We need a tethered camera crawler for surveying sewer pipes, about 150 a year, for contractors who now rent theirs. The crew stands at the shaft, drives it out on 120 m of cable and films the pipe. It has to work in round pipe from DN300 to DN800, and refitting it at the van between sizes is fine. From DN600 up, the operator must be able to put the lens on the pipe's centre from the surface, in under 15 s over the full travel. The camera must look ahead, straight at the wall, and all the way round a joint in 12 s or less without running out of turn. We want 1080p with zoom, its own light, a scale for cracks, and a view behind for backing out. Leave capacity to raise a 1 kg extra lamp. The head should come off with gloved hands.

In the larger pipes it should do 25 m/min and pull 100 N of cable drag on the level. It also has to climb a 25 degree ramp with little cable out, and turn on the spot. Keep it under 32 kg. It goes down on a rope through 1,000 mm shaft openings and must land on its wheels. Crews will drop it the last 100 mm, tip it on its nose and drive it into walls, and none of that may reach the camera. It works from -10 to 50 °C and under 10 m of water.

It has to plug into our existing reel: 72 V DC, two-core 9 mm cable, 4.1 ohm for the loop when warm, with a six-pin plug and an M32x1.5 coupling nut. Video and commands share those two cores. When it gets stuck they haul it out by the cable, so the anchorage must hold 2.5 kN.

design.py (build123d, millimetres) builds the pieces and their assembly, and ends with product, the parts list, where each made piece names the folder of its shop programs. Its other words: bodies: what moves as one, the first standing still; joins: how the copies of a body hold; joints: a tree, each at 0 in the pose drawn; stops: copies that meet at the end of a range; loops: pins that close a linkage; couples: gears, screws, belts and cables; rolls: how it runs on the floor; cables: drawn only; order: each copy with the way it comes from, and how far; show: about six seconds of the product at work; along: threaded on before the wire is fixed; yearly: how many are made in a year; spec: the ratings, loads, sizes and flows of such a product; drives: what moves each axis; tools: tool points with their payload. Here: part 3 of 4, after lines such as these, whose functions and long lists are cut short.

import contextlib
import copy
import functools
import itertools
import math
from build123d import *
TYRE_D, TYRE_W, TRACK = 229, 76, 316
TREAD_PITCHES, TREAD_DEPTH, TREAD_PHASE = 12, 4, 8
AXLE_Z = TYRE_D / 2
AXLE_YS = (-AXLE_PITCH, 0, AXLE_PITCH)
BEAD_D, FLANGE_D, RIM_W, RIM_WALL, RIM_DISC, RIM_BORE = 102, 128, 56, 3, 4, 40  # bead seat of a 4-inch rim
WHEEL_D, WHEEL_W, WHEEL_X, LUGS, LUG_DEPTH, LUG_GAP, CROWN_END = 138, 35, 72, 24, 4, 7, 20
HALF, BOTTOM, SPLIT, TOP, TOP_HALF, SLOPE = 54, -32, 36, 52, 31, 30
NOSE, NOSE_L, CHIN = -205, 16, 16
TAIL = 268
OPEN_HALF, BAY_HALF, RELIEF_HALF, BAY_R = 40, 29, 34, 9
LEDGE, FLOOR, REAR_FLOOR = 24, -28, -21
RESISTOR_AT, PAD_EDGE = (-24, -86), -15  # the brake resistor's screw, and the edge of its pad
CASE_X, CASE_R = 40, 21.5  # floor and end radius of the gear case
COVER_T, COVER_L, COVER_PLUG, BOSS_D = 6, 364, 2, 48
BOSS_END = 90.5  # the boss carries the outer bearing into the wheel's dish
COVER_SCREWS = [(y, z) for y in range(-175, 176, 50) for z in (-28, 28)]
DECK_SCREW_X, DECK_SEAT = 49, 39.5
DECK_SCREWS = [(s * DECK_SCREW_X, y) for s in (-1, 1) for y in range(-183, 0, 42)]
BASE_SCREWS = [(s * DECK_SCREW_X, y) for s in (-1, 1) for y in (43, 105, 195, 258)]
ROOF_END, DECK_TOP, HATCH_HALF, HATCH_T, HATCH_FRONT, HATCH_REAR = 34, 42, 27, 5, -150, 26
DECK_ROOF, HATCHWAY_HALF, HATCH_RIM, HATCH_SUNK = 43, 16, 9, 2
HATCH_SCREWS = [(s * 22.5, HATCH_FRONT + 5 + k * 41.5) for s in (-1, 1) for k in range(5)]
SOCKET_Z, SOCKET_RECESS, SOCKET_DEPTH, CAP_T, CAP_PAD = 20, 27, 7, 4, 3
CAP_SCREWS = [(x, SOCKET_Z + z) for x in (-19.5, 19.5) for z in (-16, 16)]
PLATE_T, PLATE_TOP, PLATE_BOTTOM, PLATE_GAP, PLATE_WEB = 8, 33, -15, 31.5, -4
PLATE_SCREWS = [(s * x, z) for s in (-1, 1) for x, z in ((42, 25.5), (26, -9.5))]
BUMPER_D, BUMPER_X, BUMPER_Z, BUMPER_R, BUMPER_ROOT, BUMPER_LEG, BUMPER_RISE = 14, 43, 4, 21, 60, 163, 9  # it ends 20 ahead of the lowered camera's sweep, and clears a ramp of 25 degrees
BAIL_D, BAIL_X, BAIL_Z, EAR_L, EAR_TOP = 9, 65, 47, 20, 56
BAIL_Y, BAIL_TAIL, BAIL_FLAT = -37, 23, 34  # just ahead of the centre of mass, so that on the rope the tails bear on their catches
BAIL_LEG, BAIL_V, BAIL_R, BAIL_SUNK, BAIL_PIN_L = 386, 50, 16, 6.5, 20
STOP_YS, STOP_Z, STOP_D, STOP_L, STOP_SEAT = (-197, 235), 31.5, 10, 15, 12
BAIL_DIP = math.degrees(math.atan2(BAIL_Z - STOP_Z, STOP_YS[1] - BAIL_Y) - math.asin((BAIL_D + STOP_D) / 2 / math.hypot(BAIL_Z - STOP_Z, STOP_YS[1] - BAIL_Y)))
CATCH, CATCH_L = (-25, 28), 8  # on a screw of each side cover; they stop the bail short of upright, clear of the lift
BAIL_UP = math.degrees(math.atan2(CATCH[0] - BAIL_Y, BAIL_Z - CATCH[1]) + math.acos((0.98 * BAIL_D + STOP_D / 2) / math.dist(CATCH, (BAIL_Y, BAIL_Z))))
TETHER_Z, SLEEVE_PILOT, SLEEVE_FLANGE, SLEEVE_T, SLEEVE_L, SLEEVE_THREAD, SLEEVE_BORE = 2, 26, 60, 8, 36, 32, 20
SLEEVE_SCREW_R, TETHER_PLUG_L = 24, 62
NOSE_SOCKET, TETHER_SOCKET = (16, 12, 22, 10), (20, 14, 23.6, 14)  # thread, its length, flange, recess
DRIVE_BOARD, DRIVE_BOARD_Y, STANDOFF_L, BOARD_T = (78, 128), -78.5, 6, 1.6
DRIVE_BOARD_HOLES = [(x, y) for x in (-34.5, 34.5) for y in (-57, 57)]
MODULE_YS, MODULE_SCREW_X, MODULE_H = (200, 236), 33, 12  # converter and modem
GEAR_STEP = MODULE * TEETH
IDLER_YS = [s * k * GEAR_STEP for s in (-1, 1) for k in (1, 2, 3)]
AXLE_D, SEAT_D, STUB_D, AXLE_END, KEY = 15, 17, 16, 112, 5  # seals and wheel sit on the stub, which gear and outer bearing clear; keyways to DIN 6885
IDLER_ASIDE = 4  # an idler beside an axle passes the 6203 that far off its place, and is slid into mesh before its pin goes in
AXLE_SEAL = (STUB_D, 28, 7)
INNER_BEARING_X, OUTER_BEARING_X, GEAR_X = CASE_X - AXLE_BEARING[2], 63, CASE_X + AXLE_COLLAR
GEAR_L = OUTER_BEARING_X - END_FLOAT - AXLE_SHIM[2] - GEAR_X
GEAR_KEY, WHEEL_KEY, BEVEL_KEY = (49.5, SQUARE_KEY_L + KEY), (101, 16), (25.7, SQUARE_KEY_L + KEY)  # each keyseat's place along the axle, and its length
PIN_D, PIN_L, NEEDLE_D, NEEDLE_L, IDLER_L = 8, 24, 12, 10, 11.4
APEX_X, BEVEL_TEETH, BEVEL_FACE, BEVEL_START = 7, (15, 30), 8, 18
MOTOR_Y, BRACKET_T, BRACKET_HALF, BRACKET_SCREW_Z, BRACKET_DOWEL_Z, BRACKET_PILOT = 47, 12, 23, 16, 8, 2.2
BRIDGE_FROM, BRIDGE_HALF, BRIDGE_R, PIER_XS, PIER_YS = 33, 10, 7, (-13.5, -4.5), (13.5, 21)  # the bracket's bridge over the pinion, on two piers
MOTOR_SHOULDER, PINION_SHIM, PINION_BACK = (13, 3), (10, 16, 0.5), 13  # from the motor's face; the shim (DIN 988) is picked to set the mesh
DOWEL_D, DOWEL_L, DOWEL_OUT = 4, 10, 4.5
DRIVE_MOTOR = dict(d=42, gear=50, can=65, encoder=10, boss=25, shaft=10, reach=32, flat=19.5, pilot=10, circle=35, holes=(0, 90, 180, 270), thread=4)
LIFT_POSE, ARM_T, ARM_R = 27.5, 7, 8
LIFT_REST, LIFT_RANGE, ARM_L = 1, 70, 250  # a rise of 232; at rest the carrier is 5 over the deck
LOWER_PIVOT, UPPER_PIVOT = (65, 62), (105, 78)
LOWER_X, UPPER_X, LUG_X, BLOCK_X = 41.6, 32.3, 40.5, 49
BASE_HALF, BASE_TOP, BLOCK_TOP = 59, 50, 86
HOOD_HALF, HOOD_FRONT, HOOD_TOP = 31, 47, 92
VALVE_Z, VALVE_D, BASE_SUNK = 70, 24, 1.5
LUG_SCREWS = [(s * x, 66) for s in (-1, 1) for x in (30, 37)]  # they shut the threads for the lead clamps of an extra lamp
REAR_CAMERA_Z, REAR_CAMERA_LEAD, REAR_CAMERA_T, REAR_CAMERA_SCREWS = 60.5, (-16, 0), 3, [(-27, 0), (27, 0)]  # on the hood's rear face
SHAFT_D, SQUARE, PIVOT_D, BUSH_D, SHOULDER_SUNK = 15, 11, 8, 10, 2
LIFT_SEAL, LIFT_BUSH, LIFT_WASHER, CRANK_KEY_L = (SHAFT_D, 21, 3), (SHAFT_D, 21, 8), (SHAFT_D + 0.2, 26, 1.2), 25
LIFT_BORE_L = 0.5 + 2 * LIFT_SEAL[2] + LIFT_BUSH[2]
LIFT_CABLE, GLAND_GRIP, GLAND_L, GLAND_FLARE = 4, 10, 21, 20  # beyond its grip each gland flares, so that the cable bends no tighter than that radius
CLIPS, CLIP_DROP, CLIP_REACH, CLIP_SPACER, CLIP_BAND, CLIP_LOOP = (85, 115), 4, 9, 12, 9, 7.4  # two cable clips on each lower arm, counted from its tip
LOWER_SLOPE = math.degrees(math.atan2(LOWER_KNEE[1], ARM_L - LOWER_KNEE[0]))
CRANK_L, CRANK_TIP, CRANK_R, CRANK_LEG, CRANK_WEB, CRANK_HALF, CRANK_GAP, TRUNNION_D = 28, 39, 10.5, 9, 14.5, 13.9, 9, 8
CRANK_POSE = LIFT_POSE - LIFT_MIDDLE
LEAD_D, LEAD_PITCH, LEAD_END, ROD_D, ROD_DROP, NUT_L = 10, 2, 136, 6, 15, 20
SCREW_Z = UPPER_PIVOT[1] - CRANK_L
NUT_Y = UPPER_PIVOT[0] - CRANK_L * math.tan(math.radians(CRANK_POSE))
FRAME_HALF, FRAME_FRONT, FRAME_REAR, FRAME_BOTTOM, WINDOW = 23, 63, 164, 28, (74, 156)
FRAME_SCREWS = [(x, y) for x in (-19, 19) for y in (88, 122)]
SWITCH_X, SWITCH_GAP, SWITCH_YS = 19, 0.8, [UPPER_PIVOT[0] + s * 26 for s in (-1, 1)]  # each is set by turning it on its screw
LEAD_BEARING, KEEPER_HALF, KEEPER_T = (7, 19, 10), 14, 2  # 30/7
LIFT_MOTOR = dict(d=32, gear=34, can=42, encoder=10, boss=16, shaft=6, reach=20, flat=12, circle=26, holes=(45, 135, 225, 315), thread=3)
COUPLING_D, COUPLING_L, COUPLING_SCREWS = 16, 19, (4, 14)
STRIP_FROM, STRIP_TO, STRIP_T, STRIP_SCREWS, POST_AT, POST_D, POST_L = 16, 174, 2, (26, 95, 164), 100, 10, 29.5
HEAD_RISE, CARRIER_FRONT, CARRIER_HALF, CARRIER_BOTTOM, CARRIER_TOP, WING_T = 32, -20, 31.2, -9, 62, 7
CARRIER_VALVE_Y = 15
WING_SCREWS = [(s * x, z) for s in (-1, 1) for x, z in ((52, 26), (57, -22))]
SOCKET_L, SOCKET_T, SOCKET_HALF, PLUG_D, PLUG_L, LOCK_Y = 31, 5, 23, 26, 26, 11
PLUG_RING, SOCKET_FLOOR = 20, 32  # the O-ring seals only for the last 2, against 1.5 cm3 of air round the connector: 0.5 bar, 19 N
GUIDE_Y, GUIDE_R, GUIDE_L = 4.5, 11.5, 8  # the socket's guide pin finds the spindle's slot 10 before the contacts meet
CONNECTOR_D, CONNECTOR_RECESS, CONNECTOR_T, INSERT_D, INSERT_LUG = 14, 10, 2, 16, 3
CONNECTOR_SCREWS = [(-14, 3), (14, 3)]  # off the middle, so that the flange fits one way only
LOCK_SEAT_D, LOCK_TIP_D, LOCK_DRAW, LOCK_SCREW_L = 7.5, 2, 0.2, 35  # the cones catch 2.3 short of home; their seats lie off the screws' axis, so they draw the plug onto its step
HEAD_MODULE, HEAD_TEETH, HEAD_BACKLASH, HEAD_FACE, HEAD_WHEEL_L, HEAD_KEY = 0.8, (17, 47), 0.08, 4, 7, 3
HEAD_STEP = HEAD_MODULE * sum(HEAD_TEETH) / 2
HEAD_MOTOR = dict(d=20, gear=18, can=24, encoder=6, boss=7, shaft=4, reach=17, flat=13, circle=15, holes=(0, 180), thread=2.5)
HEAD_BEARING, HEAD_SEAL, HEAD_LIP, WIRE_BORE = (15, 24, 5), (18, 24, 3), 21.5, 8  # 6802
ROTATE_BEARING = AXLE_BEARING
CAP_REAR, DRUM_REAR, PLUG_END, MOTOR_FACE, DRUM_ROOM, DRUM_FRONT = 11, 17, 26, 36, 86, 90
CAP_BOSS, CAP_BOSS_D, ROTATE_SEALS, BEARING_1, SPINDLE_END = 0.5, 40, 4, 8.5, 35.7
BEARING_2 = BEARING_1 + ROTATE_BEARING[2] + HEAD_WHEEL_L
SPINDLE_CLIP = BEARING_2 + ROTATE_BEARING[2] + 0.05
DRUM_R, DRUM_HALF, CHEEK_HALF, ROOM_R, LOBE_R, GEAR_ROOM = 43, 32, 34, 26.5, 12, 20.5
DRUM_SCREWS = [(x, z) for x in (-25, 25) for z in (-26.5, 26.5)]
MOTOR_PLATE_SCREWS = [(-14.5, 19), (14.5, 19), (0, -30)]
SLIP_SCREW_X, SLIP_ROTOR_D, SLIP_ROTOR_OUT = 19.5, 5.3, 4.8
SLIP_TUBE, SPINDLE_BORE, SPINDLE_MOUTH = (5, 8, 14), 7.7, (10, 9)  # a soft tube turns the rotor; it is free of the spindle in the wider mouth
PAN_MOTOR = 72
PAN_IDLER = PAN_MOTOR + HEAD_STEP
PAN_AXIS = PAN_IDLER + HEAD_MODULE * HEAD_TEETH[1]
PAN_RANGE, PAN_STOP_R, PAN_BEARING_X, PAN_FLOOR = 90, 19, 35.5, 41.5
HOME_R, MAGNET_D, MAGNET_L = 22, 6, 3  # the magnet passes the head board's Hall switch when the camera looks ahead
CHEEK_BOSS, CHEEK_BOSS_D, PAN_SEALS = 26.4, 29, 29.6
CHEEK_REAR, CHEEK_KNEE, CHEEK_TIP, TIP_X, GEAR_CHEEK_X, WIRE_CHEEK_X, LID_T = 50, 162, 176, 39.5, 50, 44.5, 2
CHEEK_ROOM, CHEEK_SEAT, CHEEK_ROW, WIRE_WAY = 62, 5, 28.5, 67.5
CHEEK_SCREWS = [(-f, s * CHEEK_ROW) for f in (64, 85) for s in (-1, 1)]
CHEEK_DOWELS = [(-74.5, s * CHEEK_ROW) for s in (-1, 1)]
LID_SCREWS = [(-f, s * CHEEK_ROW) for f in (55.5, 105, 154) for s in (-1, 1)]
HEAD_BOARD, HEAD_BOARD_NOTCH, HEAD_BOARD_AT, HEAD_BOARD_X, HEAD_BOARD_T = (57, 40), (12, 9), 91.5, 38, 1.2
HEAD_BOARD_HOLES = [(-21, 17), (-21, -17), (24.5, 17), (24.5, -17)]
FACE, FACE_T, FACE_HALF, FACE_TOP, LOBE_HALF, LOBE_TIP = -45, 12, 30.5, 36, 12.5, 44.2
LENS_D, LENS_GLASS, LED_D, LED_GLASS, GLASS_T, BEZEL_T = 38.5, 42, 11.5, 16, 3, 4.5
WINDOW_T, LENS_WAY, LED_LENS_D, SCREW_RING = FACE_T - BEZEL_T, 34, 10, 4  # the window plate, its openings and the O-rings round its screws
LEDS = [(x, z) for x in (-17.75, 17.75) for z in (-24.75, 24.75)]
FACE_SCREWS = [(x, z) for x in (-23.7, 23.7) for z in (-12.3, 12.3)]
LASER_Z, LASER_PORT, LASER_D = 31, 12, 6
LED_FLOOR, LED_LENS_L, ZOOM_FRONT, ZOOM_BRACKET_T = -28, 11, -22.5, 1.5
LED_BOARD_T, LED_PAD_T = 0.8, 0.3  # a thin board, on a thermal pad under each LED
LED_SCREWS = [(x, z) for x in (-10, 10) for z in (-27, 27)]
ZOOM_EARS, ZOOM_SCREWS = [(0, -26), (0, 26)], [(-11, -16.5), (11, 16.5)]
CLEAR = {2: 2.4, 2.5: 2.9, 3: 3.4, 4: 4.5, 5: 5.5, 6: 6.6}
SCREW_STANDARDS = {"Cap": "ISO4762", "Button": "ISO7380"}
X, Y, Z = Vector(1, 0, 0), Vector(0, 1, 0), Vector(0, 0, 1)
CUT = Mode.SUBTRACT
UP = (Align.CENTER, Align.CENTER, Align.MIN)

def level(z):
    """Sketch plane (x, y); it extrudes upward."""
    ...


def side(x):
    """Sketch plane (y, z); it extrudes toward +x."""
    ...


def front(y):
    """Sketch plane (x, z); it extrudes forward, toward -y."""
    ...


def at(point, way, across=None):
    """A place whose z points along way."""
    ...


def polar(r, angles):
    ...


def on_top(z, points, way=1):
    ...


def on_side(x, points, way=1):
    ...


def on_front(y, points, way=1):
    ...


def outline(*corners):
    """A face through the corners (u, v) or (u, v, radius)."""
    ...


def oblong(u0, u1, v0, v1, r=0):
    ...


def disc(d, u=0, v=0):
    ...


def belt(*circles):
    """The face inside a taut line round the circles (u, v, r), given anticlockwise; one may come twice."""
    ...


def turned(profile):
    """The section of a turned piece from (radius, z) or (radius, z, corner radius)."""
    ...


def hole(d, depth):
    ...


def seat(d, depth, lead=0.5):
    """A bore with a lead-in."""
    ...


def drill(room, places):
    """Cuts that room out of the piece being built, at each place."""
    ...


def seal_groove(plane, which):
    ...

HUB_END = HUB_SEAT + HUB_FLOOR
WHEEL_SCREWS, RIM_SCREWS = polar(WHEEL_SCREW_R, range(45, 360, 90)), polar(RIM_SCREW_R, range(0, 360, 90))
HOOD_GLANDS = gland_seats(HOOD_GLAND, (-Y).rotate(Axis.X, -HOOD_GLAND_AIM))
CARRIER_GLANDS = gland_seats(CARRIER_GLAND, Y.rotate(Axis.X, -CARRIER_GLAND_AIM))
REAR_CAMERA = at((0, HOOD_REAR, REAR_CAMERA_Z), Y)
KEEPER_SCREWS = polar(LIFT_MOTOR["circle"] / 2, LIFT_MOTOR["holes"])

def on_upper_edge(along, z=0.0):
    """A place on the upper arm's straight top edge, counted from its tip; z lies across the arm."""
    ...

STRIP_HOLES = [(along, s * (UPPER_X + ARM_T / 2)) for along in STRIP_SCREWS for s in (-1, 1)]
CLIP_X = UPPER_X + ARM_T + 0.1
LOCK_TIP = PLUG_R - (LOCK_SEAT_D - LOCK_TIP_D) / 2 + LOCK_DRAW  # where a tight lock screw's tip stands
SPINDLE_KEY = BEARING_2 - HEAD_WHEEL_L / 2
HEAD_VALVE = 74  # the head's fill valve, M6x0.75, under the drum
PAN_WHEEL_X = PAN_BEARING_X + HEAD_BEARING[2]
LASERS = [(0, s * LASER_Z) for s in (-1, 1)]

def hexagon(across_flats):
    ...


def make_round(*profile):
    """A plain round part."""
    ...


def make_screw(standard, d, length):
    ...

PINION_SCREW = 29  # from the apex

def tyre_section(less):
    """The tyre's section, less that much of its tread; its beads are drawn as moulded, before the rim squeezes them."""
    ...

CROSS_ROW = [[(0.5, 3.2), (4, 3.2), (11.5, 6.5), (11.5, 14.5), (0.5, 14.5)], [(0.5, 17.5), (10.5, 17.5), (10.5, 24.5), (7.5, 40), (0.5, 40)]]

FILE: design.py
WAISTED_ROW = [[(0.5, 3.2), (9.5, 3.2), (13, 9), (6, 16), (12.5, 23), (8.5, 40), (0.5, 40)]]


def make_tyre():
    envelope = Solid.revolve(Rot(0, 0, -20) * tyre_section(0), 40, Axis.Z)
    blocks = []
    for row, first in ((CROSS_ROW, TREAD_PHASE), (WAISTED_ROW, TREAD_PHASE + 180 / TREAD_PITCHES)):
        for corners, along, across in ((c, a, b) for c in row for a in (-1, 1) for b in (-1, 1)):
            block = (envelope & Solid.extrude(side(84) * outline(*[(along * u, across * v) for u, v in corners]), X * 32)).solid()
            blocks += [Rot(0, 0, first + k * 360 / TREAD_PITCHES) * copy.deepcopy(block) for k in range(TREAD_PITCHES)]
    with BuildPart() as tyre:
        revolve(tyre_section(TREAD_DEPTH))
        revolve(turned([(TYRE_D / 2 - 8, -2), (TYRE_D / 2, -2), (TYRE_D / 2, 2), (TYRE_D / 2 - 8, 2)]))  # centre rib
        add(blocks)
    return tyre.part


def make_standoff():
    with BuildPart() as standoff:
        extrude(hexagon(5.5), STANDOFF_L)
        extrude(disc(3), -6)
        drill(hole(3, 4.5), on_top(STANDOFF_L, [(0, 0)]))
    return standoff.part

def make_module(wide):
    """A potted module with two ears."""
    with BuildPart() as module:
        extrude(oblong(-29, 29, -wide / 2, wide / 2, 2), MODULE_H)
        extrude(oblong(-MODULE_SCREW_X - 4, MODULE_SCREW_X + 4, -5, 5, 2), 2)
        drill(hole(CLEAR[3], 2), on_top(2, [(s * MODULE_SCREW_X, 0) for s in (-1, 1)]))
    return module.part


def make_brake_resistor():
    """A TO-247 case; its origin is on its screw."""
    with BuildPart() as resistor:
        extrude(oblong(-8, 8, -15.5, 5.5), 5)
        drill(hole(3.6, 5), on_top(5, [(0, 0)]))
    return resistor.part


def make_rest_buffer():
    return make_round((0, -8), (3.4, -8), (4.2, -7.2), (5, 0), (2, 0), (2, 10), (0, 10))


def make_limit_switch():
    with BuildPart() as switch:
        extrude(oblong(-17, 3.5, -4, 4, 1), 3)
        drill(hole(CLEAR[3], 3), on_top(3, [(0, 0)]))
    return switch.part


CLIP_LINER = (LIFT_CABLE, CLIP_LOOP - 1, CLIP_BAND + 1)


def make_cable_clip():
    """The band of a P-clip; its origin is on its screw, under the foot, and the cable runs along y."""
    half = CLIP_BAND / 2
    with BuildPart() as clip:
        extrude(outline((-half, -half, half), (CLIP_REACH, -half), (CLIP_REACH, half), (-half, half, half)), 1)
        extrude(front(0) * disc(CLIP_LOOP, CLIP_REACH, CLIP_LOOP / 2), half, both=True)
        extrude(front(0) * disc(CLIP_LINER[1], CLIP_REACH, CLIP_LOOP / 2), half, both=True, mode=CUT)
        drill(hole(CLEAR[4], 1), on_top(1, [(0, 0)]))
    return clip.part


def make_gland():
    """Its pressure nut ends in a bell mouth."""
    bore, bell = LIFT_CABLE / 2 + 0.1, GLAND_L - GLAND_GRIP
    flare = lambda along, wall=0: (bore + wall + GLAND_FLARE - math.sqrt(GLAND_FLARE ** 2 - along ** 2), GLAND_GRIP + along)
    body = [flare(0, 2), (4, GLAND_GRIP - 1), (4, -5), (bore, -5), flare(0)]
    with BuildPart() as gland:
        revolve(Plane.XZ * Face(Wire([*Wire.make_polygon(body, close=False).edges(), Edge.make_three_point_arc(flare(0), flare(bell / 2), flare(bell)),
                                      Edge.make_line(flare(bell), flare(bell, 1.2)), Edge.make_three_point_arc(flare(bell, 1.2), flare(bell / 2, 1.6), flare(0, 2))])))
        for z, high in ((0, 2.5), (4.5, 5)):
            extrude(level(z) * Face(hexagon(10).outer_wire(), [disc(6).outer_wire()]), high, dir=Z)
    return gland.part


def make_fill_valve():
    with BuildPart() as valve:
        revolve(turned([(0, -7), (5, -7), (5, 0), (VALVE_D / 2, 0), (VALVE_D / 2, 3.5), (VALVE_D / 2 - 1, 4.5), (9, 4.5), (9, 3.7), (8, 3.7), (8, 7), (7, 8), (0, 8)]))
        extrude(level(8) * hexagon(6), -5, mode=CUT)
    return valve.part


def make_head_valve():
    with BuildPart() as valve:
        revolve(turned([(0, -6), (3, -6), (3, 0), (6, 0), (6, 2.4), (5, 3.2), (0, 3.2)]))
        extrude(level(3.2) * hexagon(4), -2.2, mode=CUT)
    return valve.part


def contacts(recess):
    """Five of six places round a middle one; the key takes the sixth, on +y."""
    return polar(recess / 4, range(150, 391, 60)) + [(0, 0)]


def socket_mouth(z, recess):
    """The recess of a six-pin socket, with its pins and its key, which is met before them."""
    drill(hole(recess, 9), on_top(z, [(0, 0)]))
    extrude(level(z - 9) * oblong(-0.75, 0.75, recess / 2 - 1, recess / 2 + 0.5), 8.5)
    with Locations(*[(x, y, z - 9) for x, y in contacts(recess)]):
        Cylinder(0.6, 4, align=UP)


def plug_face(z, recess):
    """The contacts and the keyway of a six-pin plug whose tip lies on z."""
    drill(hole(1.2, 4.5), on_top(z, contacts(recess), -1))
    extrude(level(z) * oblong(-0.85, 0.85, recess / 2 - 1.1, recess), 9, mode=CUT)


def make_panel_socket(thread_d, tail, flange, recess):
    """A sealed socket that screws into a wall; its flange seats on z = 0 and has two holes for a pin spanner."""
    with BuildPart() as socket:
        revolve(turned([(0, -tail - 3), (thread_d / 2 - 2, -tail - 3), (thread_d / 2 - 2, -tail), (thread_d / 2, -tail), (thread_d / 2, 0), (flange / 2, 0), (flange / 2, 4), (0, 4)]))
        socket_mouth(4, recess)
        drill(hole(2.5, 2.5), on_top(4, polar((flange + recess) / 4, (0, 180))))
    return socket.part


def make_flange_socket():
    """The head's socket, whose flange seats on z = 0."""
    mouth, (left, right) = SOCKET_L + SOCKET_T - PLUG_L + 3, CONNECTOR_SCREWS
    with BuildPart() as socket:
        extrude(belt((*left, 3.5), (0, 0, 11), (*right, 3.5), (0, 0, 11)), -CONNECTOR_T)
        extrude(level(-3) * disc(CONNECTOR_D), mouth + 3)
        socket_mouth(mouth, CONNECTOR_RECESS)
        drill(hole(CLEAR[3], CONNECTOR_T), on_top(0, CONNECTOR_SCREWS))
    return socket.part


def make_head_plug():
    """Its nose's tip lies on z = 0; the lug of its shell lies in the spindle's notch."""
    nose, shell, body = CONNECTOR_RECESS / 2 - 0.05, INSERT_D / 2 - 0.03, PLUG_L - 8 + 6
    with BuildPart() as plug:
        revolve(turned([(0, 0), (nose, 0), (nose, 9.3), (CONNECTOR_D / 2 + 0.2, 9.3), (CONNECTOR_D / 2 + 0.2, 5.5), (shell, 5.5), (shell, body), (0, body)]))
        extrude(front(shell - 0.5) * (disc(INSERT_LUG, 0, 6) & oblong(-2, 2, 5.5, 8)), -2.5)
        plug_face(0, CONNECTOR_RECESS)
    return plug.part


def make_tether_plug():
    """Coupling nut, body and bend relief; the nut's shoulder bears on the sleeve's end at z = 0."""
    nose, tip = TETHER_SOCKET[3] / 2 - 0.05, SLEEVE_T - 5 - SLEEVE_L
    with BuildPart() as plug:
        revolve(turned([(0, tip), (nose, tip), (nose, tip + 9.5), (11.9, tip + 9.5), (11.9, 0), (SLEEVE_THREAD / 2, 0), (SLEEVE_THREAD / 2, -14), (19, -14), (20, -13), (20, 9), (18, 11), (14, 11), (14, 32),
                        (9, 38), (6.5, TETHER_PLUG_L), (0, TETHER_PLUG_L)]))
        with PolarLocations(21.5, 8):
            Cylinder(3, 30, mode=CUT)
        plug_face(tip, TETHER_SOCKET[3])
    return plug.part


def make_rear_camera():
    """Its flange seats on z = 0, with an O-ring round the spigot that its lead leaves by; two screws level it."""
    with BuildPart() as camera:
        extrude(oblong(-30.5, 30.5, -9.5, 9.5, 3), REAR_CAMERA_T)
        extrude(oblong(-22, 22, -9.5, 9.5, 3), 20)
        extrude(disc(8, *REAR_CAMERA_LEAD), -5)
        seal_groove(Plane((*REAR_CAMERA_LEAD, 0), X, -Z), "camera")
        drill(hole(CLEAR[3], REAR_CAMERA_T), on_top(REAR_CAMERA_T, REAR_CAMERA_SCREWS))
        drill(seat(10, 1), on_top(20, [(0, 0)]))
        drill(hole(4.5, 0.8), on_top(20, [(s * 14, 0) for s in (-1, 1)]))  # its two LEDs
    return camera.part


def make_thermal_pad():
    """Its origin is on the board's screw; it reaches outward under the LED."""
    with BuildPart() as pad:
        extrude(oblong(-4, 14, -4.7, 2.8, 3), LED_PAD_T / 2, both=True)
        drill(hole(2.2, LED_PAD_T), on_top(LED_PAD_T / 2, [(0, 0)]))
    return pad.part


def make_slip_ring():
    with BuildPart() as stator:
        extrude(belt((-SLIP_SCREW_X, 0, 3), (0, 0, 9), (SLIP_SCREW_X, 0, 3), (0, 0, 9)), 2)
        Cylinder(6.25, 20, align=UP)
        drill(hole(SLIP_ROTOR_D + 0.1, 5), on_top(0, [(0, 0)], -1))
        drill(hole(CLEAR[2], 2), on_top(2, [(s * SLIP_SCREW_X, 0) for s in (-1, 1)]))
    return stator.part


def make_zoom_block():
    """The body's front lies on z = 0."""
    with BuildPart() as zoom:
        extrude(oblong(-16, 16, -21, 21, 2), -44)
        revolve(turned([(0, 0), (14, 0), (14, 17), (13, 17), (12.5, 15.5), (10.5, 15.5), (10, 14), (9.5, 14), (9.5, 12), (0, 12)]))
        drill(hole(2, 4.5), on_top(0, ZOOM_SCREWS))
    return zoom.part


def make_zoom_lens():
    with BuildPart() as lens:
        revolve(Plane.XZ * Face(Wire([Edge.make_line((0, 15), (0, 12)), Edge.make_line((0, 12), (9.5, 12)), Edge.make_line((9.5, 12), (9.5, 13)), Edge.make_tangent_arc((0, 15), (1, 0), (9.5, 13))])))
    return lens.part


def make_led_lens():
    """Its hollow foot stands over the LED on z = 0."""
    r = LED_LENS_D / 2
    return make_round((2.7, 0), (3.2, 0), (4.2, 5.5), (r - 0.4, LED_LENS_L - 1.5), (r, LED_LENS_L - 1.5), (r, LED_LENS_L), (0, LED_LENS_L), (0, 2.8), (2.7, 2.8))


def make_laser():
    """A sealed laser in an aiming mount with four adjusting screws; the mount seats on z = 0."""
    with BuildPart() as laser:
        revolve(turned([(0, -WINDOW_T), (LASER_D / 2, -WINDOW_T), (LASER_D / 2, 0), (LASER_PORT / 2, 0), (LASER_PORT / 2, BEZEL_T), (0, BEZEL_T)]))
        drill(hole(2.2, 3), on_top(BEZEL_T, [(0, 0)]))
        drill(hole(1.6, 1.6), on_top(BEZEL_T, polar(4.4, range(0, 360, 90))))
    return laser.part


def thread(male, d, pitch, start, end):
    return {"male": male, "d": d, "pitch": pitch, "from": list(start), "to": list(end)}


# ================================================================ where each copy goes, in the order of work
PLACES, BODIES, JOINS, JOINTS, COUPLES, ORDER = {}, {"body": []}, [], [], [], []
BENCH = [ORDER]
BODY = Pos(0, 0, AXLE_Z)
SIDES = {"right": 1, "left": -1}


def note(name, place, body):
    PLACES.setdefault(name, []).append(place)
    BODIES.setdefault(body, []).append(f"{name}-{len(PLACES[name])}")
    return BODIES[body][-1]


def step(copies, place, moves):
    """The moves lead from the place outward: a number along the place's own z, or a vector."""
    path = [Plane(place).z_dir * move if isinstance(move, (int, float)) else move for move in moves]
    straight = {"from": tuple(path[0].normalized()), "travel": path[0].length} if path else {}
    BENCH[-1].append({"put": copies, **({"path": [tuple(move) for move in path]} if path[1:] else straight)})


def fit(name, places, *moves, body="body", to=None, by="press"):
    """One step: a copy at each place, joined to the copy `to` if there is one. Gives the last copy's name."""
    places = places if isinstance(places, list) else [places]
    copies = [note(name, place, body) for place in places]
    JOINS.extend([one, to, by] for one in copies if to)
    step(copies, places[0], moves)
    return copies[-1]


def fit_unit(parts, *moves):
    """One step for the parts (name, place, body) of a bought unit."""
    copies = [note(*part) for part in parts]
    step(copies, parts[0][1], moves)
    return copies


def fit_seals(name, middle, *moves, **words):
    """Two pressure seals back to back, with grease between: the inner lip holds the gas fill of 0.5 bar, the outer one the water, 1 bar at 10 m."""
    for turn in (180, 0):
        fit(name, [place * Rot(turn, 0, 0) for place in middle], *moves, **words)


def fit_bearing(size, place, housing, housing_body, shaft, shaft_body, *moves):
    """Both rings are pressed; with no housing named, the outer one is a sliding fit."""
    outer, inner = fit_unit([(f"Bearing {size} outer ring", place, housing_body), (f"Bearing {size} inner ring", place, shaft_body)], *moves)
    JOINS.extend([ring, seat_of, "press"] for ring, seat_of in ((outer, housing), (inner, shaft)) if seat_of)


def fit_needles(name, place, housing, housing_body, shaft_body):
    JOINS.append([fit_unit([(f"{name} cup", place, housing_body), (f"{name} needles", place, shaft_body)], 20)[0], housing, "press"])


def locked(size):
    """Screws that bear on plastic cases have a patch in place of the liquid."""
    return f"{size}, {'nylon patch' if size == 'Cap screw M2x5' else 'thread lock'}"


def screws(size, frame, places, *moves, body="body"):
    """Screws such as "Cap screw M4x12"; unless other moves are given, they come in along their axis."""
    return fit(locked(size), [frame * place for place in places], *(moves or [int(size.split("x")[-1]) + 40]), body=body)


def coming(name):
    """The name that the next copy of a piece will have."""
    return f"{name}-{len(PLACES.get(name, [])) + 1}"


@contextlib.contextmanager
def aside(group, *moves):
    """What is fitted inside is built on the bench, then put in as one."""
    BENCH.append([])
    yield
    ORDER.append({"group": group, "steps": BENCH.pop()})
    step([f"@{group}"], Location(), moves)


def hinge(name, on, moves, place, axis, **more):
    JOINTS.append({"name": name, "type": "hinge", "on": on, "moves": moves, "at": tuple(place.position), "axis": tuple(axis), **more})


def couple(follows, drive, ratio, *between):
    COUPLES.append({"follows": follows, "drive": drive, "ratio": ratio, "between": list(between)})


def flank(s):
    """The left side is the right one, turned half round."""
    return BODY * Rot(0, 0, 90 - 90 * s)


def on_axle(s, x, y, way=1):
    return flank(s) * at((x, y * s, 0), X * way)


def on_key(shaft, z, shaft_d, width):
    return shaft * at((shaft_d / 2 - 0.6 * width, 0, z), X, Z)


def wheel_name(hand, y):
    return f"{hand} {('front', 'middle', 'rear')[AXLE_YS.index(y)]} wheel"


# ---------------------------------------------------------------- axles and bevel wheels
# Each axle takes its gear and outer bearing on the bench, standing on an anvil. It goes into its inner bearing while the bay is empty, so that
# an anvil backs that ring too.
CHASSIS = fit("Chassis", BODY)
AXLES, GEARS, BEVELS, TYRES, WHEEL_MOTORS = {}, {}, {}, [], {}
for hand, s in SIDES.items():
    for y in AXLE_YS:
        wheel, kind, shaft = wheel_name(hand, y), "Axle" if y else "Driven axle", on_axle(s, 0, y)
        fit_bearing(6002, on_axle(s, INNER_BEARING_X, y), CHASSIS, "body", coming(kind), wheel, 60)
        with aside(f"{wheel}'s axle", X * 90 * s):
            AXLES[wheel] = fit(kind, shaft, body=wheel)
            fit("Key 5x10", on_key(shaft, GEAR_KEY[0], SEAT_D, KEY), 20, body=wheel)
            GEARS[hand, y] = wheel, fit("Axle gear", on_axle(s, GEAR_X, y), 90, body=wheel)
            fit("Axle shim", on_axle(s, GEAR_X + GEAR_L, y), 70, body=wheel)
            fit_bearing(6203, on_axle(s, OUTER_BEARING_X, y), None, "body", AXLES[wheel], wheel, 60)
        hinge(wheel, "body", wheel, on_axle(s, GEAR_X, y), X)
        if not y:
            fit("Key 5x10", on_key(shaft, BEVEL_KEY[0], AXLE_D, KEY), 3.2, X * -5 * s, Z * 80, body=wheel)
            BEVELS[hand] = fit("Bevel wheel", on_axle(s, APEX_X, y), -17.5, Z * 100, body=wheel)
            fit("Circlip 15", on_axle(s, BEVEL_START - 1.1, y), -4, Z * 80, body=wheel, to=AXLES[wheel], by="snap")

# ---------------------------------------------------------------- brake resistor and wheel motors, in tandem
fit("Brake resistor", BODY * Pos(*RESISTOR_AT, REAR_FLOOR), 80)
fit("Spring washer 3", BODY * Pos(*RESISTOR_AT, REAR_FLOOR + 5), 80)
screws("Cap screw M3x12", BODY, on_top(REAR_FLOOR + 5.5, [RESISTOR_AT]), 80)
for hand, s in SIDES.items():
    face, apex, rotor = flank(s) * at((APEX_X, -MOTOR_Y, 0), Y), flank(s) * at((APEX_X, 0, 0), -Y), f"{hand} motor"
    fit("Dowel 4", [flank(s) * at((BAY_HALF - DOWEL_OUT, BRACKET_T / 2 - MOTOR_Y, z), X) for z in (-BRACKET_DOWEL_Z, BRACKET_DOWEL_Z)], 60, to=CHASSIS)
    with aside(f"{hand} motor unit", X * -5 * s, Z * 100):
        fit_needles("Pinion bearing", face * Pos(0, 0, BRIDGE_FROM), fit("Motor bracket", face), "body", rotor)
        pinion = fit("Bevel pinion", apex, X * 40 * s, body=rotor)
        with aside(f"{hand} motor with its spacer", Y * -60 * s):
            WHEEL_MOTORS[hand] = fit_unit([("Wheel motor", face, "body"), ("Wheel motor shaft", face, rotor)])
            fit("Pinion spacer", face * Pos(0, 0, MOTOR_SHOULDER[1]), 50, body=rotor)
            fit("Pinion shim", face * Pos(0, 0, PINION_BACK - PINION_SHIM[2]), 50, body=rotor)
        screws("Cap screw M4x12", face, on_top(BRACKET_T - 5, polar(DRIVE_MOTOR["circle"] / 2, DRIVE_MOTOR["holes"])))
        fit("Set screw M4x5, thread lock", apex * at((0.375 * DRIVE_MOTOR["shaft"] + 5, 0, PINION_SCREW), X), 30, body=rotor)
    screws("Cap screw M5x16", flank(s), on_side(CASE_X - 5.3, [(BRACKET_T / 2 - MOTOR_Y, z) for z in (-BRACKET_SCREW_Z, BRACKET_SCREW_Z)]))
    hinge(rotor, "body", rotor, face, Y * s)
    couple(rotor, wheel_name(hand, 0), s * BEVEL_TEETH[1] / BEVEL_TEETH[0], pinion, BEVELS[hand])

# ---------------------------------------------------------------- gear trains and side covers
for hand, s in SIDES.items():
    train = sorted([*AXLE_YS, *IDLER_YS])
    off_axle = {y: (y - GEAR_STEP in AXLE_YS) - (y + GEAR_STEP in AXLE_YS) for y in IDLER_YS}
    fit("Idler pin", [on_axle(s, CASE_X - 6, y) for y in IDLER_YS if not off_axle[y]], 60, to=CHASSIS)
    for y in sorted(IDLER_YS, key=lambda y: not off_axle[y]):  # the middle idler of each span comes last
        joint = f"{hand} idler {train.index(y)}"
        with aside(f"{joint} with its bearing", *[Y * IDLER_ASIDE * off_axle[y]] * abs(off_axle[y]), X * 80 * s):
            gear = fit("Idler gear", on_axle(s, CASE_X + 0.3, y), body=joint)
            fit_needles("Idler bearing", on_axle(s, CASE_X + 0.3 + (IDLER_L - NEEDLE_L) / 2, y), gear, joint, "body")
        if off_axle[y]:
            fit("Idler pin", on_axle(s, CASE_X - 6, y), 60, to=CHASSIS)
        hinge(joint, "body", joint, on_axle(s, GEAR_X, y), X)
        GEARS[hand, y] = joint, gear
    for (driver, driving_gear), (follower, gear) in itertools.pairwise(GEARS[hand, y] for y in train):
        couple(follower, driver, -1, gear, driving_gear)
    fit("Side O-ring", on_axle(s, HALF, 0), 70)
    cover = fit("Side cover", on_axle(s, HALF, 0), 80)
    screws("Button screw M4x12", on_axle(s, HALF, 0), on_top(COVER_T, [place for place in COVER_SCREWS if place != (s * CATCH[0], CATCH[1])]))
    catch = BODY * at((s * (HALF + COVER_T), *CATCH), X * s)
    fit("Bail catch", catch, 40)
    screws("Cap screw M4x20", catch, on_top(CATCH_L, [(0, 0)]))
    fit_seals("Axle seal", [on_axle(s, BOSS_END - 0.5 - AXLE_SEAL[2], y) for y in AXLE_YS], X * 50 * s, to=cover)  # last, on a thin sleeve over the keyseat

# ---------------------------------------------------------------- electrics and deck
NOSE_FACE, TAIL_FACE = BODY * at((0, NOSE, 0), -Y), BODY * at((0, TAIL, TETHER_Z), Y)
fit("Nose socket", NOSE_FACE * Pos(0, SOCKET_Z, -SOCKET_DEPTH), 40)
fit("End O-ring", TAIL_FACE, 30)
with aside("tether inlet", Y * 30):
    fit("Tether sleeve", TAIL_FACE)
    fit("Tether socket", TAIL_FACE * Pos(0, 0, SLEEVE_T), 60)
screws("Cap screw M5x16", TAIL_FACE, on_top(SLEEVE_T, polar(SLEEVE_SCREW_R, range(45, 360, 90))))
for name, y in zip(("Converter", "Modem"), MODULE_YS):
    fit(name, BODY * Pos(0, y, REAR_FLOOR), 80)
    screws("Button screw M3x8", BODY, on_top(REAR_FLOOR + 2, [(s * MODULE_SCREW_X, y) for s in (-1, 1)]), 80)
DRIVE_BOARD_PLACE = BODY * Pos(0, DRIVE_BOARD_Y, LEDGE + STANDOFF_L)
fit("Standoff", [DRIVE_BOARD_PLACE * place for place in on_top(-STANDOFF_L, DRIVE_BOARD_HOLES)], 50)
fit("Drive board", DRIVE_BOARD_PLACE, 40)
screws("Button screw M3x5", DRIVE_BOARD_PLACE, on_top(BOARD_T, DRIVE_BOARD_HOLES))
fit("Deck O-ring", BODY * Pos(0, 0, SPLIT), 30)
fit("Deck", BODY, 40)
screws("Cap screw M4x12", BODY, on_top(DECK_SEAT, DECK_SCREWS))
fit("Lift O-ring", BODY * Pos(0, 0, DECK_TOP), 30)


# ---------------------------------------------------------------- the lift's drive
def on_arm(pivot, x, along=0, way=1):
    """A place on an arm's centre line, that far from the pivot toward the tip."""
    return BODY * Pos(0, *pivot) * Rot(-LIFT_POSE, 0, 0) * at((x, -along, 0), X * way)


def on_lead(y, way=1, drop=0, across=Z):
    return BODY * at((0, y, SCREW_Z - drop), Y * way, across)


CRANK_PLACE, NUT_PLACE = BODY * Pos(0, *UPPER_PIVOT) * Rot(-CRANK_POSE, 0, 0), BODY * Pos(0, NUT_Y, SCREW_Z)
with aside("lift base", Z * 60):
    LIFT_BASE = fit("Lift base", BODY)
    fit("Lift crank", CRANK_PLACE, -60, body="upper arms")
    shaft = CRANK_PLACE * at((0, 0, 0), X, -Z)
    with aside("keyed lift shaft", X * 110):
        fit("Key 5x25", on_key(shaft, 0, SHAFT_D, KEY), 20, body="upper arms", to=fit("Lift shaft", shaft, body="upper arms"))
    fit("Set screw M4x5, thread lock", CRANK_PLACE * at((0, 0, -SHAFT_D / 2 - 0.4 * KEY - 5), -Z), 70, body="upper arms")
    for s in (1, -1):
        fit("Bush 15", on_arm(UPPER_PIVOT, s * (HOOD_HALF - LIFT_BORE_L), 0, s), 40, to=LIFT_BASE)
        fit_seals("Lift seal", [on_arm(UPPER_PIVOT, s * (HOOD_HALF - 0.5 - LIFT_SEAL[2]), 0, s)], X * 40 * s, to=LIFT_BASE)
    with aside("screw frame", Plane(CRANK_PLACE).z_dir * -70):
        FRAME = fit("Screw frame", BODY)
        motor_face = on_lead(FRAME_REAR, -1)
        LIFT_MOTOR_COPIES = fit_unit([("Lift motor", motor_face, "body"), ("Lift motor shaft", motor_face, "lead screw")], -40)
        for x, z in polar(LIFT_MOTOR["circle"] / 2, LIFT_MOTOR["holes"]):
            screws("Cap screw M3x12", BODY, on_front(WINDOW[1], [(x, z + SCREW_Z)]), 26, Z * math.copysign(40, z))
        fit("Lift coupling", on_lead(LEAD_END), -22, Z * 50, body="lead screw")
        NUT = fit("Lift nut", NUT_PLACE, 50, body="lift nut")
        fit("Guide rod", on_lead(FRAME_FRONT + 0.5, drop=ROD_DROP), -110, to=FRAME)
        LEAD_SCREW = fit("Lead screw", on_lead(FRAME_FRONT), -90, body="lead screw")
        fit_bearing("30-7", on_lead(FRAME_FRONT), FRAME, "body", LEAD_SCREW, "lead screw", -25)
        fit("Lock nut M6", on_lead(FRAME_FRONT, -1), 20, body="lead screw")
        fit("Bearing keeper", on_lead(FRAME_FRONT, -1), 20)
        screws("Button screw M4x12", on_lead(FRAME_FRONT, -1), on_top(KEEPER_T, KEEPER_SCREWS))
        fit("Set screw M4x5, thread lock", [on_lead(LEAD_END) * place for place in on_side(0.375 * LIFT_MOTOR["shaft"] + 5, [(0, z) for z in COUPLING_SCREWS])], 30, body="lead screw")
        switch_places = on_top(FRAME_BOTTOM, [(SWITCH_X, y) for y in SWITCH_YS], -1)
        fit("Limit switch", [BODY * place for place in switch_places], 20)
        screws("Button screw M3x8", BODY, [place * Pos(0, 0, 3) for place in switch_places])
    screws("Cap screw M4x50", BODY, on_top(FRAME_BOTTOM, FRAME_SCREWS, -1))
    fit("Fill valve", BODY * at((0, HOOD_FRONT, VALVE_Z), -Y), 30)
    screws("Button screw M3x5", BODY, on_front(HOOD_FRONT, LUG_SCREWS))
    fit("Cable gland", [BODY * place for place in HOOD_GLANDS], 30)
    with aside("rear camera", Y * 30):
        fit("Rear camera", BODY * REAR_CAMERA)
        fit("Camera O-ring", BODY * REAR_CAMERA * at((*REAR_CAMERA_LEAD, 0), -Z), 20)
    screws("Button screw M3x8", BODY * REAR_CAMERA, on_top(REAR_CAMERA_T, REAR_CAMERA_SCREWS))
screws("Cap screw M5x20", BODY, on_top(BASE_TOP - BASE_SUNK, BASE_SCREWS))
fit("Hatch O-ring", BODY * Pos(0, 0, TOP), 30)  # the leads of lift and head are plugged in before the hatch is closed
fit("Hatch", BODY * Pos(0, 0, TOP), 30)
screws("Button screw M3x8", BODY, on_top(TOP + HATCH_T - HATCH_SUNK, HATCH_SCREWS))
LIFT_DOWN, LIFT_UP = LIFT_REST - LIFT_POSE, LIFT_REST + LIFT_RANGE - LIFT_POSE
hinge("lift", "body", "upper arms", on_arm(UPPER_PIVOT, 0), -X, range=[LIFT_DOWN, LIFT_UP])
hinge("lead screw", "body", "lead screw", on_lead(FRAME_FRONT), Y)
NUT_TRAVEL = CRANK_L * math.tan(math.radians(LIFT_RANGE / 2))
JOINTS.append({"name": "lift nut", "type": "slide", "on": "body", "moves": "lift nut", "at": tuple(NUT_PLACE.position), "axis": tuple(Y),
               "range": [UPPER_PIVOT[0] - NUT_Y + s * NUT_TRAVEL for s in (-1, 1)]})
couple("lead screw", "lift nut", -360 / LEAD_PITCH, LEAD_SCREW, NUT)
LOOPS = [{"between": ["upper arms", "lift nut"], "type": "slot", "at": tuple(NUT_PLACE.position), "axis": tuple(X), "along": tuple(Plane(CRANK_PLACE).z_dir)}]

# ---------------------------------------------------------------- arms and carrier
CARRIER = Pos(on_arm(LOWER_PIVOT, 0, ARM_L).position)
LOWER_ARMS = CARRIER * Rot(LOWER_SLOPE - LIFT_POSE, 0, 0)  # y runs from the tip toward the knee
CLIP_FOOT = LOWER_X - CLIP_SPACER
for hand, s in SIDES.items():
    fit("Thrust washer", on_arm(UPPER_PIVOT, s * (UPPER_X - LIFT_WASHER[2]), 0, s), 30, body="upper arms")
    with aside(f"{hand} upper arm", X * 40 * s):
        arm = fit("Upper arm", on_arm(UPPER_PIVOT, s * (UPPER_X + ARM_T / 2) - ARM_T / 2), body="upper arms")
        fit("Bush 8", on_arm(UPPER_PIVOT, s * UPPER_X, ARM_L, -s), 20, body="upper arms", to=arm)
    shaft_end = on_arm(UPPER_PIVOT, s * (UPPER_X + ARM_T), 0, s)
    fit("Washer 5", shaft_end, 30, body="upper arms")
    screws("Button screw M5x10", shaft_end, on_top(1, [(0, 0)]), body="upper arms")
    with aside(f"{hand} lower arm", Y * -40 + Z * 20, X * 40 * s):
        arm = fit("Lower arm", on_arm(LOWER_PIVOT, s * (LOWER_X + ARM_T / 2) - ARM_T / 2), body=f"{hand} lower arm")
        fit("Bush 8", [on_arm(LOWER_PIVOT, s * LOWER_X, along, -s) for along in (0, ARM_L)], 20, body=f"{hand} lower arm", to=arm)
        for along in CLIPS:
            foot = LOWER_ARMS * at((s * CLIP_FOOT, along, -CLIP_DROP), X * -s, Z)
            fit("Clip spacer", foot * Pos(0, 0, -CLIP_SPACER), 20, body=f"{hand} lower arm")
            liner = foot * at((CLIP_REACH, -CLIP_LINER[2] / 2, CLIP_LOOP / 2), Y)
            fit_unit([("Cable clip", foot, f"{hand} lower arm"), ("Cable clip liner", liner, f"{hand} lower arm")], 20)
            screws("Button screw M4x20", foot, on_top(1, [(0, 0)]), body=f"{hand} lower arm")
    fit("Shoulder screw 8x12, thread lock", on_arm(LOWER_PIVOT, s * LUG_X, 0, s), 40)
    hinge(f"{hand} lower arm", "body", f"{hand} lower arm", on_arm(LOWER_PIVOT, s * LOWER_X), -X)
    LOOPS.append({"between": [f"{hand} lower arm", "carrier"], "at": tuple(on_arm(LOWER_PIVOT, s * LOWER_X, ARM_L).position), "axis": tuple(X)})
with aside("carrier", Y * -80):
    fit("Carrier", CARRIER, body="carrier")
    fit("Head valve", CARRIER * Pos(0, CARRIER_VALVE_Y, CARRIER_TOP), 20, body="carrier")
    fit("Cable gland", [CARRIER * place for place in CARRIER_GLANDS], 60, body="carrier")
fit("Top pin", on_arm(UPPER_PIVOT, 0, ARM_L), 120, body="carrier")
for s in (1, -1):
    fit("Circlip 8", on_arm(UPPER_PIVOT, s * (CLIP_X + 0.05), ARM_L, s), 40, body="carrier", to="Top pin-1", by="snap")
    fit("Washer 8", on_arm(LOWER_PIVOT, s * (LUG_X - SHOULDER_SUNK + 12 - 1.6), ARM_L, s), 30, body="carrier")
    fit("Shoulder screw 8x12, thread lock", on_arm(LOWER_PIVOT, s * (LUG_X - SHOULDER_SUNK), ARM_L, s), 50, body="carrier")
hinge("carrier", "upper arms", "carrier", on_arm(UPPER_PIVOT, 0, ARM_L), X)
STRIP = on_arm(UPPER_PIVOT, 0) * on_upper_edge(0)
with aside("cover strip", Plane(STRIP).z_dir * 60):
    fit("Cover strip", STRIP, body="upper arms")
    fit("Rest post", STRIP * at((POST_AT, 0, 0), -Z), 20, body="upper arms")
    screws("Button screw M4x12", STRIP, on_top(STRIP_T, [(POST_AT, 0)]), body="upper arms")
    fit("Rest buffer", STRIP * Pos(POST_AT, 0, -POST_L), -20, body="upper arms")
screws("Button screw M3x8", STRIP, on_top(STRIP_T, STRIP_HOLES), body="upper arms")
HEAD = CARRIER * Pos(0, CARRIER_FRONT - SOCKET_T - SOCKET_L, HEAD_RISE)
fit("Carrier O-ring", CARRIER * at((0, CARRIER_FRONT, 0), -Y), 20, body="carrier")
with aside("head socket", Y * -30):
    socket, socket_back = fit("Head socket", HEAD, body="carrier"), HEAD * Pos(0, SOCKET_L + SOCKET_T, 0)
    fit("Guide pin", HEAD * Pos(0, GUIDE_Y, GUIDE_R), 30, body="carrier", to=socket)
    fit("Connector O-ring", socket_back * at((0, 0, 0), Y), 20, body="carrier")
    fit("Head connector socket", socket_back * at((0, 0, 0), -Y), -30, body="carrier")
    screws("Button screw M3x8", socket_back, on_front(CONNECTOR_T, CONNECTOR_SCREWS, -1), body="carrier")
screws("Button screw M5x12", HEAD, on_front(SOCKET_L, WING_SCREWS), body="carrier")


# ---------------------------------------------------------------- head
def forward(f, way=1, rise=0, across=Z):
    """A place f in front of the socket's mouth, on or above the rotate axis."""
    return HEAD * at((0, -f, rise), -Y * way, across)


def sideways(x, f=PAN_AXIS, way=1, across=Y):
    return HEAD * at((x, -f, 0), X * way, across)


CAMERA = HEAD * Pos(0, -PAN_AXIS, 0)
FACE_BACK, ZOOM, LED_PLACE = (CAMERA * at((0, y, 0), -Y) for y in (FACE + FACE_T, ZOOM_FRONT, LED_FLOOR - LED_PAD_T))
HEAD_BOARD_PLACE = sideways(-HEAD_BOARD_X, HEAD_BOARD_AT, -1, -Y)

def fit_cheek(name, s):
    cheek = fit(name, HEAD, body="fork")
    fit_bearing(6802, sideways(s * PAN_BEARING_X, way=s), cheek, "fork", f"{'Gear' if s > 0 else 'Wire'} trunnion-1", "camera", -30)
    fit_seals("Pan seal", [sideways(s * PAN_SEALS, way=-s)], X * -20 * s, body="fork", to=cheek)
    return cheek


def screw_cheek(s):
    screws("Cap screw M4x12", HEAD, on_side(s * (DRUM_HALF + CHEEK_SEAT), CHEEK_SCREWS, s), body="fork")


def close_cheek(s, outer):
    fit("Lid O-ring", sideways(s * outer, 0, s), 20, body="fork")
    fit("Cheek lid", sideways(s * outer, 0, s), 20, body="fork")
    screws("Button screw M3x8", sideways(s * outer, 0, s), on_top(LID_T, LID_SCREWS), body="fork")


with aside("head", Y * -60):
    cap = fit("Fork cap", HEAD, body="fork")
    fit_seals("Head seal", [forward(ROTATE_SEALS, -1)], Y * 20, body="fork", to=cap)
    spindle = fit("Head spindle", forward(0), -50, body="carrier")  # through the seals on a thin sleeve, which is drawn off before the bearing goes on
    fit_bearing(6002, forward(BEARING_1), cap, "fork", spindle, "carrier", 40)
    fit("Plug O-ring", forward(-PLUG_RING), -20, body="carrier")
    fit("Key 3x6", on_key(forward(0), SPINDLE_KEY, ROTATE_BEARING[0], HEAD_KEY), 3, Y * -30, body="carrier", to=spindle)
    rotate_wheel = fit("Head wheel", forward(BEARING_2 - HEAD_WHEEL_L), 30, body="carrier")
    with aside("rotate drive", Y * -30):
        plate = fit("Motor plate", HEAD, body="fork")
        fit_bearing(6002, forward(BEARING_2), plate, "fork", spindle, "carrier", -20)
        face = forward(MOTOR_FACE, -1, HEAD_STEP, X)
        ROTATE_MOTOR = fit_unit([("Head motor", face, "fork"), ("Head motor shaft", forward(MOTOR_FACE, -1, HEAD_STEP), "rotate motor")], -30)
        screws("Cap screw M2.5x6", face, on_top(3, polar(HEAD_MOTOR["circle"] / 2, HEAD_MOTOR["holes"])), body="fork")
        rotate_pinion = fit("Head pinion", forward(BEARING_2 - 1.3, -1, HEAD_STEP), 20, body="rotate motor", to=ROTATE_MOTOR[1], by="glue")
    screws("Cap screw M3x16", HEAD, on_front(-MOTOR_FACE, MOTOR_PLATE_SCREWS), 70, body="fork")
    fit("Circlip 15", forward(SPINDLE_CLIP + 0.05), 70, body="carrier", to=spindle, by="snap")
    with aside("slip ring", Y * -70):
        slip_rotor = fit_unit([("Slip ring", forward(MOTOR_FACE, across=X), "fork"), ("Slip ring rotor", forward(MOTOR_FACE - SLIP_ROTOR_OUT), "carrier")])[1]
        JOINS.append([fit("Slip ring tube", forward(SPINDLE_END - SLIP_TUBE[2]), -20, body="carrier", to=slip_rotor), spindle, "press"])
    screws("Cap screw M2x5", HEAD, on_front(-MOTOR_FACE - 2, [(s * SLIP_SCREW_X, 0) for s in (-1, 1)]), 70, body="fork")
    fit("Head connector plug", forward(-PLUG_L - 6, across=X), -50, body="carrier", to=spindle, by="glue")
    with aside("drum", Y * -80):
        drum = fit("Fork drum", HEAD, body="fork")
        fit("Drum O-ring", forward(DRUM_REAR, -1, across=X), 20, body="fork")
        fit("Head valve", HEAD * at((0, -HEAD_VALVE, 1 - DRUM_R), -Z), 20, body="fork")
        for s in (1, -1):
            fit("Dowel 3", [HEAD * place for place in on_side(s * (DRUM_HALF - 6.5), CHEEK_DOWELS, s)], 20, body="fork", to=drum)
            fit("Cheek O-ring", sideways(s * DRUM_HALF, PAN_MOTOR, s), 20, body="fork")
    screws("Cap screw M4x12", HEAD, on_front(-CAP_REAR - 2, DRUM_SCREWS, -1), body="fork")
    with aside("wire cheek", X * -30):
        fit("Wire bush", sideways(-DRUM_HALF - 3, WIRE_WAY), 20, body="fork", to=fit_cheek("Wire cheek", -1))
        fit("Head board", HEAD_BOARD_PLACE, 20, body="fork")
        screws("Cap screw M2x4", HEAD_BOARD_PLACE, on_top(HEAD_BOARD_T, HEAD_BOARD_HOLES), body="fork")
    screw_cheek(-1)
    with aside("camera", X * 90):
        housing = fit("Camera housing", CAMERA, body="camera")
        fit("Cable sleeve", sideways(2 - FACE_HALF, way=-1), 30, body="camera", to=fit("Wire trunnion", sideways(0, way=-1), 30, body="camera", to=housing))
        trunnion = fit("Gear trunnion", sideways(0), 30, body="camera", to=housing)
        fit("Dowel 4", sideways(FACE_HALF + DOWEL_OUT - DOWEL_L, PAN_AXIS - PAN_STOP_R), 30, body="camera", to=housing)
        fit("Home magnet", sideways(0.5 - FACE_HALF, PAN_AXIS - HOME_R), -20, body="camera", to=housing, by="glue")
        with aside("zoom unit", Y * -70):
            JOINS.append([*fit_unit([("Zoom block", ZOOM, "camera"), ("Zoom lens", ZOOM, "camera")]), "glue"])  # one unit, whose maker has set the lens in its barrel
            fit("Zoom bracket", ZOOM, 30, body="camera")
            screws("Cap screw M2x5", ZOOM, on_top(ZOOM_BRACKET_T, ZOOM_SCREWS), body="camera")
        screws("Cap screw M2x4", ZOOM, on_top(ZOOM_BRACKET_T, ZOOM_EARS), body="camera")
        pads = [at((x, z, -LED_PAD_T / 2), Z * math.copysign(1, x * z), X * math.copysign(1, x)) for x, z in LED_SCREWS]
        fit("Thermal pad", [LED_PLACE * place for place in pads], Y * -30, body="camera")
        fit("LED board", LED_PLACE, 30, body="camera")
        screws("Cap screw M2x5", LED_PLACE, on_top(LED_BOARD_T, LED_SCREWS), body="camera")
        fit("Face O-ring", FACE_BACK, 20, body="camera")
        with aside("window plate", Y * -30):
            window_plate, pane_seat = fit("Window plate", FACE_BACK, body="camera"), FACE_BACK * Pos(0, 0, WINDOW_T)
            fit("LED lens", [pane_seat * place for place in on_top(-LED_LENS_L, LEDS)], -20, body="camera", to=window_plate, by="glue")
            fit("Laser", [pane_seat * place for place in on_top(0, LASERS)], 20, body="camera", to=window_plate, by="glue")
            fit("Screw O-ring", [FACE_BACK * place for place in on_top(0, FACE_SCREWS, -1)], 20, body="camera")
        for ring, pane, places in (("Lens O-ring", "Lens window", [(0, 0)]), ("Lamp O-ring", "LED window", LEDS)):
            for name in (ring, pane):
                fit(name, [pane_seat * place for place in on_top(0, places)], 20, body="camera")
        fit("Face plate", pane_seat, 20, body="camera")
        screws("Cap screw M2.5x16", FACE_BACK, on_top(FACE_T - 2.5, FACE_SCREWS), body="camera")
    with aside("gear cheek", X * 70):
        cheek, face = fit_cheek("Gear cheek", 1), sideways(DRUM_HALF, PAN_MOTOR, across=Z)
        PAN_MOTOR_COPIES = fit_unit([("Head motor", face, "fork"), ("Head motor shaft", sideways(DRUM_HALF, PAN_MOTOR), "pan motor")], -30)
        screws("Cap screw M2.5x6", face, on_top(3, polar(HEAD_MOTOR["circle"] / 2, HEAD_MOTOR["holes"])), body="fork")
        pan_pinion = fit("Head pinion", sideways(PAN_FLOOR + 0.2, PAN_MOTOR), 20, body="pan motor", to=PAN_MOTOR_COPIES[1], by="glue")
        fit("Pan idler pin", sideways(PAN_FLOOR - 6, PAN_IDLER), 30, body="fork", to=cheek)
    screw_cheek(1)
    fit("Key 3x6", on_key(sideways(0), PAN_WHEEL_X + HEAD_WHEEL_L / 2, HEAD_BEARING[0], HEAD_KEY), 1.9, X * 30, body="camera", to=trunnion)
    pan_wheel = fit("Head wheel", sideways(PAN_WHEEL_X), 30, body="camera")
    fit("Circlip 15", sideways(PAN_WHEEL_X + HEAD_WHEEL_L + 0.1), 20, body="camera", to=trunnion, by="snap")
    pan_idler = fit("Pan idler", sideways(PAN_FLOOR + 0.2, PAN_IDLER), 20, body="pan idler")
    close_cheek(1, GEAR_CHEEK_X)
    close_cheek(-1, WIRE_CHEEK_X)
for hand, s in SIDES.items():
    with aside(f"{hand} lock knob", X * 50 * s):
        knob = fit("Lock knob", sideways(s * (SOCKET_HALF + 1), -LOCK_Y, s), body="carrier")
        fit("Lock screw", sideways(s * (LOCK_TIP + LOCK_SCREW_L), -LOCK_Y, s), -40, body="carrier", to=knob, by="glue")
hinge("rotate", "carrier", "fork", forward(BEARING_1), -Y)
hinge("rotate motor", "fork", "rotate motor", forward(MOTOR_FACE, 1, HEAD_STEP), -Y)
hinge("pan", "fork", "camera", CAMERA, -X, range=[-PAN_RANGE, PAN_RANGE])
hinge("pan idler", "fork", "pan idler", sideways(PAN_FLOOR, PAN_IDLER), -X)
hinge("pan motor", "fork", "pan motor", sideways(DRUM_HALF, PAN_MOTOR), -X)
HEAD_RATIO = HEAD_TEETH[1] / HEAD_TEETH[0]
couple("rotate motor", "rotate", HEAD_RATIO, rotate_pinion, rotate_wheel)
couple("pan idler", "pan", -1, pan_idler, pan_wheel)
couple("pan motor", "pan idler", -HEAD_RATIO, pan_pinion, pan_idler)

# ---------------------------------------------------------------- nose, bail, wheels and tether
fit("End O-ring", NOSE_FACE * Pos(0, SOCKET_Z), 20)
fit("Socket cap", NOSE_FACE * Pos(0, SOCKET_Z), 20)
screws("Button screw M5x12", NOSE_FACE, on_top(CAP_T, CAP_SCREWS))
BUMPER = BODY * Pos(0, NOSE - 1, BUMPER_Z)
with aside("bumper", Y * -30):
    plate = fit("Bumper plate", NOSE_FACE)
    fit("Bumper collar", [NOSE_FACE * Pos(s * BUMPER_X, BUMPER_Z, PLATE_T) for s in (-1, 1)], 20, to=plate, by="weld")
    bumper = fit("Bumper", BUMPER, Y * -30, to=plate, by="weld")
    JOINS.extend([bumper, f"Bumper collar-{k}", "weld"] for k in (1, 2))
screws("Cap screw M5x16", NOSE_FACE, on_top(PLATE_T, PLATE_SCREWS))
for s in (1, -1):
    stop_places = on_side(s * HALF, [(y, STOP_Z) for y in STOP_YS], s)
    fit("Bail stop", [BODY * place for place in stop_places], 40)
    screws("Cap screw M4x20", BODY, [place * Pos(0, 0, STOP_SEAT) for place in stop_places])
BAIL = BODY * Pos(0, BAIL_Y, BAIL_Z) * Rot(-BAIL_DIP, 0, 0)
fit("Bail", BAIL, Z * 6, Y * 380, body="bail")
for s in (1, -1):
    fit("Bail screw, thread lock", BAIL * at((s * (HALF - BAIL_SUNK), 0, 0), X * s), 60)
BAIL_SWING = BAIL_DIP + BAIL_UP
hinge("bail", "body", "bail", BAIL, X, range=[0, BAIL_SWING], holds_by="hand")
for hand, s in SIDES.items():
    for y in AXLE_YS:
        wheel, hub_face, rim_face = wheel_name(hand, y), on_axle(s, WHEEL_X, y), on_axle(s, TRACK / 2, y)
        fit("Key 5x16", on_key(on_axle(s, 0, y), WHEEL_KEY[0], STUB_D, KEY), 5, X * 40 * s, body=wheel, to=AXLES[wheel])
        with aside(wheel, X * 50 * s):
            fit("Wheel tread", hub_face, 50, body=wheel, to=fit("Wheel hub", hub_face, body=wheel), by="overmould")
        fit("Washer 6", hub_face * Pos(0, 0, HUB_END), 20, body=wheel)
        screws("Button screw M6x16", hub_face, on_top(HUB_END + 1.5, [(0, 0)]), body=wheel)
        if y:
            with aside(f"{wheel}'s large wheel", X * 60 * s):
                fit("Wheel spacer", hub_face * Pos(0, 0, WHEEL_W), body=wheel)
                fit("Rim half", on_axle(s, TRACK / 2, y, -1), -60, body=wheel)
                TYRES.append([wheel, fit("Tyre", rim_face, 90, body=wheel)])
                fit("Rim half", rim_face, 60, body=wheel)
                screws("Cap screw M5x16", rim_face, on_top(RIM_DISC, RIM_SCREWS), body=wheel)  # they draw the halves shut, and the squeezed beads grip with over 20 N m
            screws("Cap screw M6x65", rim_face, on_top(RIM_DISC, WHEEL_SCREWS), body=wheel)
TETHER_END = TAIL_FACE * Pos(0, 0, SLEEVE_L)
fit("Tether plug", TETHER_END, 130)


def copies(name, piece):
    return [place * piece for place in PLACES[name]]


def screw_copies(name):
    d, length = name.split("M")[-1].split("x")
    return copies(locked(name), make_screw(SCREW_STANDARDS[name.split()[0]], float(d), int(length)))
